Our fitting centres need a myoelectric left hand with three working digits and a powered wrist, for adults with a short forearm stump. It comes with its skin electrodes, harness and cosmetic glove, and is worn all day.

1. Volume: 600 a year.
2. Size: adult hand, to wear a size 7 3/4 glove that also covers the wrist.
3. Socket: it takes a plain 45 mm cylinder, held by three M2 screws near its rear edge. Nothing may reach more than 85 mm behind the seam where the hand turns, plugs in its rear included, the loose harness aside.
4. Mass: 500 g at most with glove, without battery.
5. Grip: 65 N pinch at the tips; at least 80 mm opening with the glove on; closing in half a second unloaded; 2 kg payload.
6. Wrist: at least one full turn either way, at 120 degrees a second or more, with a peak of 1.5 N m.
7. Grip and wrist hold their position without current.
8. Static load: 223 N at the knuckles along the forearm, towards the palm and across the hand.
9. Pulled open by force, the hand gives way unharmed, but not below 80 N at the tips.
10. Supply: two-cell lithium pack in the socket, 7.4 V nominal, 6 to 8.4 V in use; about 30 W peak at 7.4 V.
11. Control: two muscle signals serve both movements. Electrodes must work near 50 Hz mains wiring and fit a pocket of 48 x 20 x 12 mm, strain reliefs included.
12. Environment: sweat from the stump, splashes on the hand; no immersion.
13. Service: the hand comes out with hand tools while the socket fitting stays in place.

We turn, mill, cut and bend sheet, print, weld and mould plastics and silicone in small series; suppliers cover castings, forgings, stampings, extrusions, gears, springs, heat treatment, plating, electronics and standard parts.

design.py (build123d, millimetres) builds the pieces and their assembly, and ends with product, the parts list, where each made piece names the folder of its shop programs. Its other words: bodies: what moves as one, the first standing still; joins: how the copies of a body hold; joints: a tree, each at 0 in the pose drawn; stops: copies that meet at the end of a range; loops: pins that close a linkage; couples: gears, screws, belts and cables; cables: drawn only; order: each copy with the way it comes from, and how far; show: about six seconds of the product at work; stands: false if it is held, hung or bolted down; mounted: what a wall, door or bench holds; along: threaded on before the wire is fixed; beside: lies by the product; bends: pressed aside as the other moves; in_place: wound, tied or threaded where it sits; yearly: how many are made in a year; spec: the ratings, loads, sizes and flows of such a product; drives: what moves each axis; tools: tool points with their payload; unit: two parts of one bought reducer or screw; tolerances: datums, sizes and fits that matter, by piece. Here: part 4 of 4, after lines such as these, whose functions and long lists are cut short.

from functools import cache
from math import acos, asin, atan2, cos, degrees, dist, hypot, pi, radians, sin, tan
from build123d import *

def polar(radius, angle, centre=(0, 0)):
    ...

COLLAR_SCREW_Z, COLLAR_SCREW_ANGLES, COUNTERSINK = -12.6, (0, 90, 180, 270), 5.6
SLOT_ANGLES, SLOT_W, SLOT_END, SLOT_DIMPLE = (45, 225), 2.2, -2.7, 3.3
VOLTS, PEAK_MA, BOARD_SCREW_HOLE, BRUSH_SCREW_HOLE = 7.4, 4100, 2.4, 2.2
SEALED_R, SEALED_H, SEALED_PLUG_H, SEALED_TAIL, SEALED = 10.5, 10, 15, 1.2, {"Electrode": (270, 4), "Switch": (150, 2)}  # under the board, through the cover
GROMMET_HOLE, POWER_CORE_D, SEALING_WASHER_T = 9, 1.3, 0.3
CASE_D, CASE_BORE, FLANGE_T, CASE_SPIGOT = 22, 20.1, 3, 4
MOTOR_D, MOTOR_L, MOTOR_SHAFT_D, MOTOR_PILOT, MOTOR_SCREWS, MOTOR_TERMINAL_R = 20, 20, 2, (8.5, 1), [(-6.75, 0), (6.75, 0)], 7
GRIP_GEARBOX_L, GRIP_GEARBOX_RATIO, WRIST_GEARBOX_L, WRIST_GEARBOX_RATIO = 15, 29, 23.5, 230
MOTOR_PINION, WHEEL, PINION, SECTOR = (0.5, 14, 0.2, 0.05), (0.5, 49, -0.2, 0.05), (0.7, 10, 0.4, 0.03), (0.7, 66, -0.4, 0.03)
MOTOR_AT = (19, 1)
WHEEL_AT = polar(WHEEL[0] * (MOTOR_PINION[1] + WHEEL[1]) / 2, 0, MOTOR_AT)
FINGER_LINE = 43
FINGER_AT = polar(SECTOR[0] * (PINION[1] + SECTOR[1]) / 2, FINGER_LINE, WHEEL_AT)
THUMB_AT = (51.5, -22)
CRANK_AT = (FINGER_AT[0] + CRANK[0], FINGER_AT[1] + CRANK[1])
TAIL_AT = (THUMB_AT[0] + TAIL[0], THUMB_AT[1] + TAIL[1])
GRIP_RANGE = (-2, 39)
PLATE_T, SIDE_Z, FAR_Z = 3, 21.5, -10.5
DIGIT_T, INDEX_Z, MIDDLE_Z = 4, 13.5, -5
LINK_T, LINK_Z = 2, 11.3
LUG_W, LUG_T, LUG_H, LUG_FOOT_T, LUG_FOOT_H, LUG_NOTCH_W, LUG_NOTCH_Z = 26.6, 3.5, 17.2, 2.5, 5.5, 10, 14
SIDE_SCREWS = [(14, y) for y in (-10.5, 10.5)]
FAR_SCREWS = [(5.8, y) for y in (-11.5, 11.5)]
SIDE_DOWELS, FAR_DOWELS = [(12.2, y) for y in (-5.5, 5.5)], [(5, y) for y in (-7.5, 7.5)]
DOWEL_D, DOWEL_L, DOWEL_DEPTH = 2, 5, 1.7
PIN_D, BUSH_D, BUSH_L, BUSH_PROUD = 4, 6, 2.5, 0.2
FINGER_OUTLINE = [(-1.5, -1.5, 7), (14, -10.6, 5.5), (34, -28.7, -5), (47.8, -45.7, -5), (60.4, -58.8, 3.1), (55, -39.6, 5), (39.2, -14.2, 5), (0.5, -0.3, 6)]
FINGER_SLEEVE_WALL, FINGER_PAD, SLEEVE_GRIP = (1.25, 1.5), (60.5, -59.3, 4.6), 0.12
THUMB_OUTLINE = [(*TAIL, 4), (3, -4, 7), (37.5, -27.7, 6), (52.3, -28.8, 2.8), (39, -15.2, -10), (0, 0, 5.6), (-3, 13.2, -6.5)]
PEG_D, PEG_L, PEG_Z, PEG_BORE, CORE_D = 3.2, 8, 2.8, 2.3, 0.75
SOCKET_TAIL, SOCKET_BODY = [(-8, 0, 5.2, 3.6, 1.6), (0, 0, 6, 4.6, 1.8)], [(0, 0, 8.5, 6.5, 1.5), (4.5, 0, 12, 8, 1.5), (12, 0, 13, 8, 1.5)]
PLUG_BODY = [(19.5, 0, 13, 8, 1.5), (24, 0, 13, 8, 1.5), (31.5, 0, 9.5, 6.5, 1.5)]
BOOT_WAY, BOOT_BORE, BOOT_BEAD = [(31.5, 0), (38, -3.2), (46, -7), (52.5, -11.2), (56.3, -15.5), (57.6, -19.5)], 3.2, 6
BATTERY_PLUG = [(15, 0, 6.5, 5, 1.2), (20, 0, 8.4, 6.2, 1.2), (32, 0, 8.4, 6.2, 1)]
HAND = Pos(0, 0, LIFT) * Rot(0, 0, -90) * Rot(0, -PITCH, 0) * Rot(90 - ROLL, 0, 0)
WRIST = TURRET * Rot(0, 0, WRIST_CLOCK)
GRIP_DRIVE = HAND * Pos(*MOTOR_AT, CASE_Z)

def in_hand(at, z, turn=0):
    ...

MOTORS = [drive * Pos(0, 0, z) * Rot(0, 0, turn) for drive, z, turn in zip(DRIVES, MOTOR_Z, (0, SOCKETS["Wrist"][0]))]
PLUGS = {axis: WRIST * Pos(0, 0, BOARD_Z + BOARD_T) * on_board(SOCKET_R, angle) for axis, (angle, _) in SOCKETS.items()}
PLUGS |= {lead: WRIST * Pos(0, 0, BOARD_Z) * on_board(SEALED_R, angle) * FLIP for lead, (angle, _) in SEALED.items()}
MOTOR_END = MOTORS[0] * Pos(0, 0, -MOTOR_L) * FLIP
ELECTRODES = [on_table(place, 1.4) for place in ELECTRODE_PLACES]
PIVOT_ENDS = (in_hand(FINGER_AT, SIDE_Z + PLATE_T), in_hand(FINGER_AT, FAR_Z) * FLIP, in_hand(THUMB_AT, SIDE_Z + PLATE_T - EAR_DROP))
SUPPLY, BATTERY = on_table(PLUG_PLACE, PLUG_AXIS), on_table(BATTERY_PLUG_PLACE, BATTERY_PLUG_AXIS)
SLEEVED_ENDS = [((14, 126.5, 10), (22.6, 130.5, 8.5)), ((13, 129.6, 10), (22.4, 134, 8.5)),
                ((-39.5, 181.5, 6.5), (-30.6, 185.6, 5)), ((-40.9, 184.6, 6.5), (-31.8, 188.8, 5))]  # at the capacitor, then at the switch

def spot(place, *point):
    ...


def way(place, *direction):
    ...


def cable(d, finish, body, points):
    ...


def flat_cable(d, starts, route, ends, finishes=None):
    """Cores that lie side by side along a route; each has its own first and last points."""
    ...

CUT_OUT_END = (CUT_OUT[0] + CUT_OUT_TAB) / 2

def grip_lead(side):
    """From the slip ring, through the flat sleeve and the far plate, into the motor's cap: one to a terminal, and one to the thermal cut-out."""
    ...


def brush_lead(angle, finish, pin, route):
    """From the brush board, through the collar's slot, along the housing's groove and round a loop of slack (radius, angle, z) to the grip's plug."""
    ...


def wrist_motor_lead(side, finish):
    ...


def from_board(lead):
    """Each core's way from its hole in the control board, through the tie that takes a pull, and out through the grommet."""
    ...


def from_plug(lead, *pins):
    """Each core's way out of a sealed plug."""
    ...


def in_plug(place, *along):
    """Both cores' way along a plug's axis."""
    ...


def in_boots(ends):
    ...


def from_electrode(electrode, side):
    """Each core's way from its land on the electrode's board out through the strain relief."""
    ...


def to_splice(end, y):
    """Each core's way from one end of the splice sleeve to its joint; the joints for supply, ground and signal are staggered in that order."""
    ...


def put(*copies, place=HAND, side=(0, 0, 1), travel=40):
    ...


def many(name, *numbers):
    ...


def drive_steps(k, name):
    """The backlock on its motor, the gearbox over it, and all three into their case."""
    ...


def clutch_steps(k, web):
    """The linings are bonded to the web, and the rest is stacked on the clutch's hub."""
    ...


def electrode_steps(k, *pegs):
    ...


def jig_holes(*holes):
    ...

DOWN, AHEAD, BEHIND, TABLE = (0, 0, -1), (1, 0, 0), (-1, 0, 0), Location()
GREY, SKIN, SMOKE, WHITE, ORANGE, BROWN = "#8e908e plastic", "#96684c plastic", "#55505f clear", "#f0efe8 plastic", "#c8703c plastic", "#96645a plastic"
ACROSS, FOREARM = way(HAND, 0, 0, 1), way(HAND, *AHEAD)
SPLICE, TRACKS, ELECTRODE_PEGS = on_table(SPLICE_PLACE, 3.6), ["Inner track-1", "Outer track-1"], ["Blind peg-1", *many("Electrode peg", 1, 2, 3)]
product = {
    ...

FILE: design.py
    # Screws, studs and nuts in metal, and the gearboxes' threads, go in with medium thread lock.
    "joins": [
        *([f"Lock ring-{k}", f"Lock housing-{k}", "press"] for k in (1, 2)), *([f"Lock driver-{k}", f"Motor rotor-{k}", "press"] for k in (1, 2)),
        ["Grip gearbox sun-1", "Lock cam-1", "press"], ["Wrist gearbox sun-1", "Lock cam-2", "press"],
        *([f"Wrist bearing outer ring-{k}", "Bearing housing-1", "press"] for k in (1, 2, 3)), *([f"Wrist bearing inner ring-{k}", "Wrist hub-1", "press"] for k in (1, 2)),
        ["Motor pinion-1", "Grip gearbox output-1", "glue"], ["Clutch hub-1", "Pinion shaft-1", "glue"],  # retaining compound, on their flats
        *([f"Clutch nut-{k}", f"Clutch hub-{k}", "glue"] for k in (1, 2)),  # medium thread lock, once the slip is set; a spanner frees it again
        *([f"Clutch lining-{k + 1}", web, "glue"] for k, web in enumerate(2 * ["Wheel-1"] + 2 * ["Wrist hub-1"])),
        ["Slip ring-1", "Base-1", "glue"], *([track, "Slip ring-1", "solder"] for track in TRACKS),
        *([f"Brush-{k}", "Brush board-1", "solder"] for k in (1, 2, 3, 4)), *([f"{name} socket-1", "Control board-1", "solder"] for name in PLUGS),
        *([f"{lead} socket-1", "Rear cover-1", "glue"] for lead in SEALED),  # silicone sealant
        ["Thermal cut-out-1", "Motor-1", "glue"], ["Nose bush-1", "Side plate-1", "glue"],  # epoxy
        *([f"Diamond dowel-{k}", "Base-1", "glue"] for k in (1, 2)),  # retaining compound, with the lands across the line of the dowels
        *([f"Dowel-{k}", "Base-1", "press"] for k in (1, 2)), ["Bush-1", "Far plate-1", "press"], ["Bush-2", "Side plate-1", "press"],
        *([f"Bush-{k}", "Finger hub-1", "press"] for k in (3, 4)), *([copy, "Finger hub-1", "glue"] for copy in ("Finger-1", "Finger-2", "Sector-1")),  # retaining compound
        ["Thumb spacer-1", "Thumb-1", "press"], ["Link pin-1", "Thumb-1", "stake"],
        ["Index finger sleeve-1", "Finger-1", "press"], ["Middle finger sleeve-1", "Finger-2", "press"], ["Thumb sleeve-1", "Thumb-1", "press"],  # stretched on
        *([f"Pivot cap-{k}", pin, "snap"] for k, pin in ((1, "Finger pin-1"), (2, "Finger pin-1"), (3, "Thumb pin-1"))),
        ["Motor cap-1", "Grip case-1", "press"],  # stretched on
        *([f"Electrode lid-{k}", f"Electrode case-{k}", "glue"] for k in (1, 2)),
        *([f"Electrode bar-{k + 1}", f"Electrode {part}-{k // 3 + 1}", "glue"] for k in range(6) for part in ("case", "board")),  # conductive epoxy on the board's lands
        *([peg, f"Electrode case-{k // 2 + 1}", "glue"] for k, peg in enumerate(ELECTRODE_PEGS)),  # their bores are filled with silicone round the cores
        *([f"Potting-{k}", f"Electrode case-{k}", "glue"] for k in (1, 2)), *([f"Trimmer plug-{k}", f"Electrode lid-{k}", "press"] for k in (1, 2)),
        ["Plug boot-1", "Supply plug-1", "press"], ["Battery boot-1", "Battery plug-1", "press"],  # shrunk on
        ["Inner hand-1", "Glove-1", "press"], ["Finger core-1", "Glove-1", "press"],  # stretched on
    ],
    "joints": [
        {"name": "wrist", "type": "hinge", "on": "forearm", "moves": "palm", "at": spot(HAND, 0, 0, 0), "axis": FOREARM},
        {"name": "grip", "type": "hinge", "on": "palm", "moves": "fingers", "at": spot(HAND, *FINGER_AT, 6), "axis": ACROSS, "range": list(GRIP_RANGE)},
        {"name": "thumb", "type": "hinge", "on": "palm", "moves": "thumb", "at": spot(HAND, *THUMB_AT, INDEX_Z), "axis": ACROSS},
        {"name": "link", "type": "hinge", "on": "fingers", "moves": "link", "at": spot(HAND, *CRANK_AT, LINK_Z + LINK_T / 2), "axis": ACROSS},
        {"name": "wheel", "type": "hinge", "on": "palm", "moves": "wheel", "at": spot(HAND, *WHEEL_AT, 6), "axis": ACROSS},
        {"name": "motor pinion", "type": "hinge", "on": "palm", "moves": "motor pinion", "at": spot(GRIP_DRIVE, 0, 0, 0), "axis": ACROSS},
        {"name": "grip rotor", "type": "hinge", "on": "palm", "moves": "grip rotor", "at": spot(MOTORS[0], 0, 0, 0), "axis": ACROSS},
        {"name": "wrist rotor", "type": "hinge", "on": "forearm", "moves": "wrist rotor", "at": spot(MOTORS[1], 0, 0, 0), "axis": FOREARM},
    ],
    "stops": [{"joint": "grip", "at": GRIP_RANGE[1], "between": ["Sector-1", "Stop post-1"]}],
    "loops": [{"between": ["link", "thumb"], "at": spot(HAND, *TAIL_AT, LINK_Z + LINK_T / 2), "axis": ACROSS}],
    "couples": [
        {"follows": "wheel", "drive": "grip", "ratio": -SECTOR[1] / PINION[1], "between": ["Pinion shaft-1", "Sector-1"]},
        {"follows": "motor pinion", "drive": "wheel", "ratio": -WHEEL[1] / MOTOR_PINION[1], "between": ["Motor pinion-1", "Wheel-1"]},
        {"follows": "grip rotor", "drive": "motor pinion", "ratio": GRIP_GEARBOX_RATIO, "between": ["Grip gearbox sun-1", "Grip gearbox output-1"], "unit": True},
        {"follows": "wrist rotor", "drive": "wrist", "ratio": WRIST_GEARBOX_RATIO, "between": ["Wrist gearbox sun-1", "Wrist gearbox output-1"], "unit": True},
    ],
    "bends": [[f"Brush-{k + 1}", TRACKS[k // 2]] for k in range(4)],
    # Grip: 21 mN m at 4.1 A x 670 x 0.67, a pinch of 65 N from 6.4 V up (61 N at 6 V). Wrist: 11.5 mN m at 2.25 A x 230 x 0.7, its speed set by pulse width.
    "drives": [
        {"joint": "wrist", "by": ["Motor-2", "Motor rotor-2"], "rated": 1, "peak": 1.85, "speed": 156, "brake": True},
        {"joint": "grip", "by": ["Motor-1", "Motor rotor-1"], "rated": 2, "peak": 9.4, "speed": 114, "brake": True},
    ],
    "tools": [{"on": "Index finger sleeve-1", "at": spot(in_hand(FINGER_AT, INDEX_Z), FINGER_PAD[0] - 2, FINGER_PAD[1] - 2, DIGIT_T / 2), "payload_kg": 2}],
    # Rails: 7.4 V (6 to 8.4 V, 4.1 A at most, one motor at a time) from the socket's two-cell pack and its switch, by the battery plug, the supply connector,
    #   and the 5 A fuse to both bridges, with the capacitor across it; 3.3 V, 20 mA from the board's regulator to the controller and both electrodes.
    # Grip motor: bridge U2, socket J5, orange and brown leads, brushes, slip ring, pale leads, thermal cut-out. Wrist motor: bridge U3, socket J6, red and black leads.
    # Electrodes: sealed socket J2 (3.3 V, ground, first and second signal). Both are fed through the splice; the first signal returns that way, the second by its own lead, to the controller's analogue inputs.
    # Changeover switch: sealed socket J3, two leads to a controller input. With these two plugs and the supply's drawn, the cartridge is free of the socket.
    # The controller reads each motor's current at its bridge and holds its mean by pulse width at 40 kHz: 4.1 A to close, 2.25 A to open and for the wrist.
    # There is no stop button: a motor that takes over 1.8 A for 0.3 s is cut until the muscle signal has dropped, and the backlocks hold. A warm motor stalls at 2.9 A on 6 V.
    # The opening is reckoned from the grip motor's voltage and current, set anew at each stall on the stop, and its last 8 degrees are run slowly;
    #   after a forced opening the stop is met at speed once, and the clutch slips.
    "cables": [
        grip_lead(1), grip_lead(-1),
        cable(1, "#d8d4c4 plastic", "palm", [spot(MOTOR_END, *p, 0.6) for p in ((-CUT_OUT_END, 0), (-7, -1.5), (-7, -5), (-4, -MOTOR_TERMINAL_R), (0, -MOTOR_TERMINAL_R))]),
        brush_lead(SLOT_ANGLES[0], ORANGE, 1, [(18.4, 33, -49.5), (18.2, 0, -52.5), (18.2, -30, -51.5), (17.4, -55, -47.5), (16.2, -74, -45.3)]),
        brush_lead(SLOT_ANGLES[1], BROWN, 0, [(18, 224, -49), (15, 229, -53), (12, 238, -50.5), (12.8, 252, -45.8)]),
        wrist_motor_lead(1, "red plastic"), wrist_motor_lead(-1, "black plastic"),
        *flat_cable(POWER_CORE_D, from_board("supply"), [(2, 78, 21), (4, 90, 15), (11, 102, 5), (17, 115, 1.5), (21.5, 124, 1.3), (18.5, 134, 1.3), (23, 141, 1.3), (33, 147, 1.5),
                                                (39, 156, 3), (39.5, 165, 4.5), *(spot(SUPPLY, *at, 0) for at in BOOT_WAY[::-1])], in_plug(SUPPLY, PLUG_BODY[-1][0] - 4)[::-1]),
        *flat_cable(POWER_CORE_D, in_plug(SUPPLY, 2, -3, SOCKET_TAIL[0][0] - 0.5)[::-1],
                    [(-4, 108, 7.5), (-10, 105, 13), (-23.5, 106.5, 14), (-38, 112.5, 11), (-45.5, 120, 9), (-45, 130, 7), (-41.5, 140, 2.5), (-43.5, 150, 0.7),
                     (-49.5, 151.5, 0.7), (-52.5, 145, 0.7), (-53.5, 134.5, 0.7), (-52, 122.5, 0.7), (-56.5, 109, 0.7), (-56, 97, 0.7), (-51, 85.5, 0.7),
                     (-42.5, 90.5, 0.7), (-30.5, 111.5, 0.7), (-19.5, 121, 0.7), (-11, 114, 0.7), (-11, 101, 0.7), (-7, 94, 1.2), (-1, 95.5, 3)],
                    in_plug(BATTERY, -0.5, 8, BATTERY_PLUG[0][0] + 4)),
        *flat_cable(CORE_D, from_plug("Electrode", 2, 1, 0), [(7, 83, 15.5), (7, 93, 17), (11, 103, 13), (29, 112, 6), (38.5, 127, 6), (33, 142, 9), (16, 156, 13), (5, 165, 9), (-3.5, 166, 4.8)],
                    to_splice(21, 0.7)[::-1]),
        *flat_cable(CORE_D, from_electrode(ELECTRODES[0], -1), [(-60, 132, 2.5), (-61, 123, 2), (-57, 115, 2.2), (-48, 111.5, 2), (-38, 120, 1.5), (-31.5, 137, 3)], to_splice(0, 0)),
        *flat_cable(CORE_D, from_electrode(ELECTRODES[1], 1)[:2], [(-3, 143, 3), (2, 152, 2), (3, 160, 2), (-3, 164, 3)], to_splice(21, -0.7)),
        cable(1.8, GREY, "forearm", [from_electrode(ELECTRODES[1], -1)[2][0], *from_electrode(ELECTRODES[1], -1)[1][1:], (-27.5, 85, 3), (-23.5, 77, 1), (-15, 68, 1), (-10, 52, 1), (-7, 38, 1),
                                     (1, 32, 1), (9, 39, 1), (12, 56, 1), (12, 70, 1), (11, 82, 2), (10.5, 88, 9), (10.5, 83, 16.5), *from_plug("Electrode", 3)[0][::-1]]),
        *flat_cable(POWER_CORE_D, from_board("capacitor"), [(-6, 76, 23), (-12, 84, 22), (-9, 93, 19), (-4, 103, 18), (4, 116, 14)], in_boots(SLEEVED_ENDS[:2]), (ORANGE, BROWN)),
        *flat_cable(1.3, from_plug("Switch", 1, 0), [(-8.5, 82, 17.5), (-1, 100, 22), (10, 119, 17), (9, 131, 14), (-3, 136, 12.5), (-26, 131, 9), (-48, 123, 11.5), (-61, 136, 9),
                                                (-64, 156, 10), (-54, 173, 12.5)], in_boots(SLEEVED_ENDS[2:]), (BROWN, BROWN)),
    ],
    "order": [
        put("Bearing housing-1"),
        *(put(f"Wrist bearing outer ring-{k}", f"Wrist bearing inner ring-{k}", side=AHEAD) for k in (2, 1)),
        {"group": "brush board", "steps": [put("Brush board-1"), put(*many("Brush", 1, 2, 3, 4), side=AHEAD)]},
        put("@brush board", side=AHEAD), put(*many("Brush board screw", 1, 2), side=AHEAD),
        {"group": "hub", "steps": [*clutch_steps(2, "Wrist hub-1"), put(*many("Stud", 1, 2), side=AHEAD)]},
        put("@hub", side=AHEAD, travel=50),  # a tube through the housing's open rear backs the inner rings
        put("Wrist bearing outer ring-3", "Wrist bearing inner ring-3", side=BEHIND), put("Retaining ring-1", side=BEHIND),
        {"group": "wrist drive", "steps": drive_steps(2, "Wrist")},
        put("@wrist drive", side=BEHIND, travel=60), put(*many("Wrist case screw", 1, 2, 3), side=BEHIND), put(*many("Standoff", 1, 2, 3), side=BEHIND),
        {"group": "control board", "steps": [put("Control board-1"), put("Grip socket-1", "Wrist socket-1", side=AHEAD), put("Electrode socket-1", "Switch socket-1", side=BEHIND),
                                             put("Grip plug-1", "Wrist plug-1", side=AHEAD)]},
        put("@control board", side=BEHIND),
        {"group": "rear cover", "steps": [put("Rear cover-1"), put("Grommet-1", side=BEHIND), put("Cable tie-1", "Cover seal-1", side=AHEAD)]},
        put("@rear cover", side=BEHIND), put(*many("Sealing washer", 1, 2, 3), side=BEHIND), put(*many("Cover screw", 1, 2, 3), side=BEHIND),
        put("Electrode plug-1", "Switch plug-1", side=BEHIND),
        put("Collar-1", side=AHEAD), put("Wrist sleeve-1", side=BEHIND, travel=70),
        *(put(f"Collar screw-{k + 1}", place=WRIST, side=(*polar(1, angle), 0)) for k, angle in enumerate(COLLAR_SCREW_ANGLES)),
        {"group": "base", "steps": [put("Base-1"), {"group": "slip ring", "steps": [put("Slip ring-1"), put(*TRACKS, side=BEHIND)]}, put("@slip ring", side=BEHIND)]},
        put("@base", side=AHEAD), put(*many("Base screw", 1, 2), side=AHEAD), put(*many("Spring washer", 1, 2), side=AHEAD), put(*many("Base nut", 1, 2), side=AHEAD),
        {"group": "far plate", "steps": [put("Far plate-1"), put("Bush-1", "Stop post-1"), put("Stop washer-1", side=DOWN), put("Stop nut-1", side=DOWN),
                                         put("Thrust pad-1"), put("Pad screw-1"), put("Lead grommet-1")]},
        put("@far plate", side=AHEAD, travel=60), put("Dowel-1", "Diamond dowel-1", side=DOWN), put(*many("Far plate screw", 1, 2), side=DOWN), put("Dowel-2", "Diamond dowel-2"),
        {"group": "grip drive", "steps": [*drive_steps(1, "Grip"), put("Motor pinion-1"), put("Thermal cut-out-1", side=DOWN)]},
        put("@grip drive", side=DOWN, travel=60), put(*many("Flange screw", 1, 2, 3, 4), side=DOWN), {"put": ["Lead sleeve-1"], "in_place": "threaded"}, put("Motor cap-1", side=DOWN),
        {"group": "digits", "steps": [
            {"group": "index", "steps": [put("Finger-1"), {"put": ["Index finger sleeve-1"], "along": "Finger-1"}]},
            {"group": "middle", "steps": [put("Finger-2"), {"put": ["Middle finger sleeve-1"], "along": "Finger-2"}]},
            {"group": "thumb", "steps": [put("Thumb-1"), put("Thumb spacer-1", side=DOWN), {"put": ["Thumb sleeve-1"], "along": "Thumb-1"},
                                         put("Link-1", side=DOWN), put("Link pin-1", side=DOWN)]},
            put("Finger hub-1"), put("Bush-4"), put("Bush-3", side=DOWN), put("@index", side=DOWN), put("@thumb", side=DOWN), put("Link spacer-1", side=DOWN),
            put("Knuckle cover-1", side=DOWN), put("Sector-1", side=DOWN), put("@middle", side=DOWN), put("Cross bolt-1"), put("Cross bolt nut-1", side=DOWN),
            {"group": "wheel", "steps": [*clutch_steps(1, "Wheel-1"), put("Pinion shaft-1", side=DOWN)]},
            put("@wheel", side=(*polar(-1, FINGER_LINE), 0), travel=40)]},  # the pinion is meshed under the cover's brim, and goes in with the digits
        put("@digits", travel=60), put(*many("Pivot shim", 1, 2)),
        {"group": "side plate", "steps": [put("Side plate-1"), put("Bush-2", side=DOWN)]},
        put("@side plate"), put(*many("Side plate screw", 1, 2)), put("Nose bush-1"), put("Finger pin-1", travel=60), put("Thumb pin-1", side=DOWN, travel=60),
        *(put(f"Pivot clip-{k + 1}", place=end, side=BEHIND, travel=10) for k, end in enumerate(PIVOT_ENDS)),
        *(put(f"Pivot cap-{k + 1}", place=end) for k, end in enumerate(PIVOT_ENDS)),
        *electrode_steps(1, *ELECTRODE_PEGS[:2]), *electrode_steps(2, *ELECTRODE_PEGS[2:]), put("Supply socket-1", "Supply plug-1", place=TABLE),
        put("Plug boot-1", place=SUPPLY, side=AHEAD), {"group": "battery plug", "steps": [put("Battery plug-1"), put("Battery boot-1", place=BATTERY, side=BEHIND)]},
        put("@battery plug", place=TABLE), put("Splice sleeve-1", "Capacitor-1", "Changeover switch-1", place=TABLE), put(*many("Lead boot", 1, 2, 3, 4), place=TABLE),
        {"group": "glove", "steps": [put("Inner hand-1"), {"put": ["Glove-1"], "along": "Inner hand-1"}, {"put": ["Finger core-1"], "in_place": "threaded"}]},
        put("@glove", place=TABLE, travel=80),
    ],
    "show": [
        {"move": {"grip": GRIP_RANGE[1]}, "seconds": 0.8}, {"move": {"grip": GRIP_RANGE[0]}, "seconds": 0.8}, {"move": {"wrist": 360}, "seconds": 2.8},
        {"move": {"grip": 30}, "seconds": 0.7}, {"move": {"grip": 0}, "seconds": 0.7},
    ],
    "stands": False,
    "mounted": ["Wrist sleeve-1"],  # in the wearer's socket
    "beside": ["Glove-1", "Inner hand-1", "Finger core-1"],  # in use the inner hand is pulled over the frame, and the glove over both
    # The base and each plate are reamed singly, all holes of a piece in one jig. The long pins and the pinion's shaft follow what is left of the error.
    "tolerances": {
        "Base": {"datums": [[0, 13, 0], [0, 0, 1.4]],
                 "features": jig_holes(*(((y, face - LUG_T / 2, x), DOWEL_D) for face, dowels in ((SIDE_Z, SIDE_DOWELS), (FAR_Z, FAR_DOWELS)) for x, y in dowels))},
        "Far plate": {"datums": [[*FAR_SCREWS[0][:1], 0, 0], *([*at, PLATE_T / 2] for at in FAR_DOWELS)],
                      "features": jig_holes(*(((*at, PLATE_T / 2), d) for at, d in (*((at, DOWEL_D) for at in FAR_DOWELS), (MOTOR_AT, CASE_D), (WHEEL_AT, BUSH_D), (FINGER_AT, PIN_D))))},
        "Side plate": {"datums": [[*SIDE_SCREWS[0][:1], 0, 0], *([*at, DOWEL_DEPTH / 2] for at in SIDE_DOWELS)],
                       "features": jig_holes(*(((*at, DOWEL_DEPTH / 2), d) for at, d in (*((at, DOWEL_D) for at in SIDE_DOWELS), (WHEEL_AT, BUSH_D), (FINGER_AT, PIN_D))))},
    },
    "spec": {"grams": 500, "volts": VOLTS, "watts": 30, "loads": [
        *({"on": "Finger pin-1", "newtons": 223, "way": direction} for direction in (FOREARM, way(HAND, 0, -1, 0), ACROSS)),
        {"on": "Finger-1", "newtons": 65, "way": way(HAND, 0, 1, 0), "at": spot(in_hand(FINGER_AT, INDEX_Z), *FINGER_OUTLINE[4][:2], DIGIT_T / 2)},
        {"on": "Thumb-1", "newtons": 65, "way": way(HAND, 0, -1, 0), "at": spot(in_hand(THUMB_AT, INDEX_Z), *THUMB_OUTLINE[3][:2], DIGIT_T / 2)}]},
}
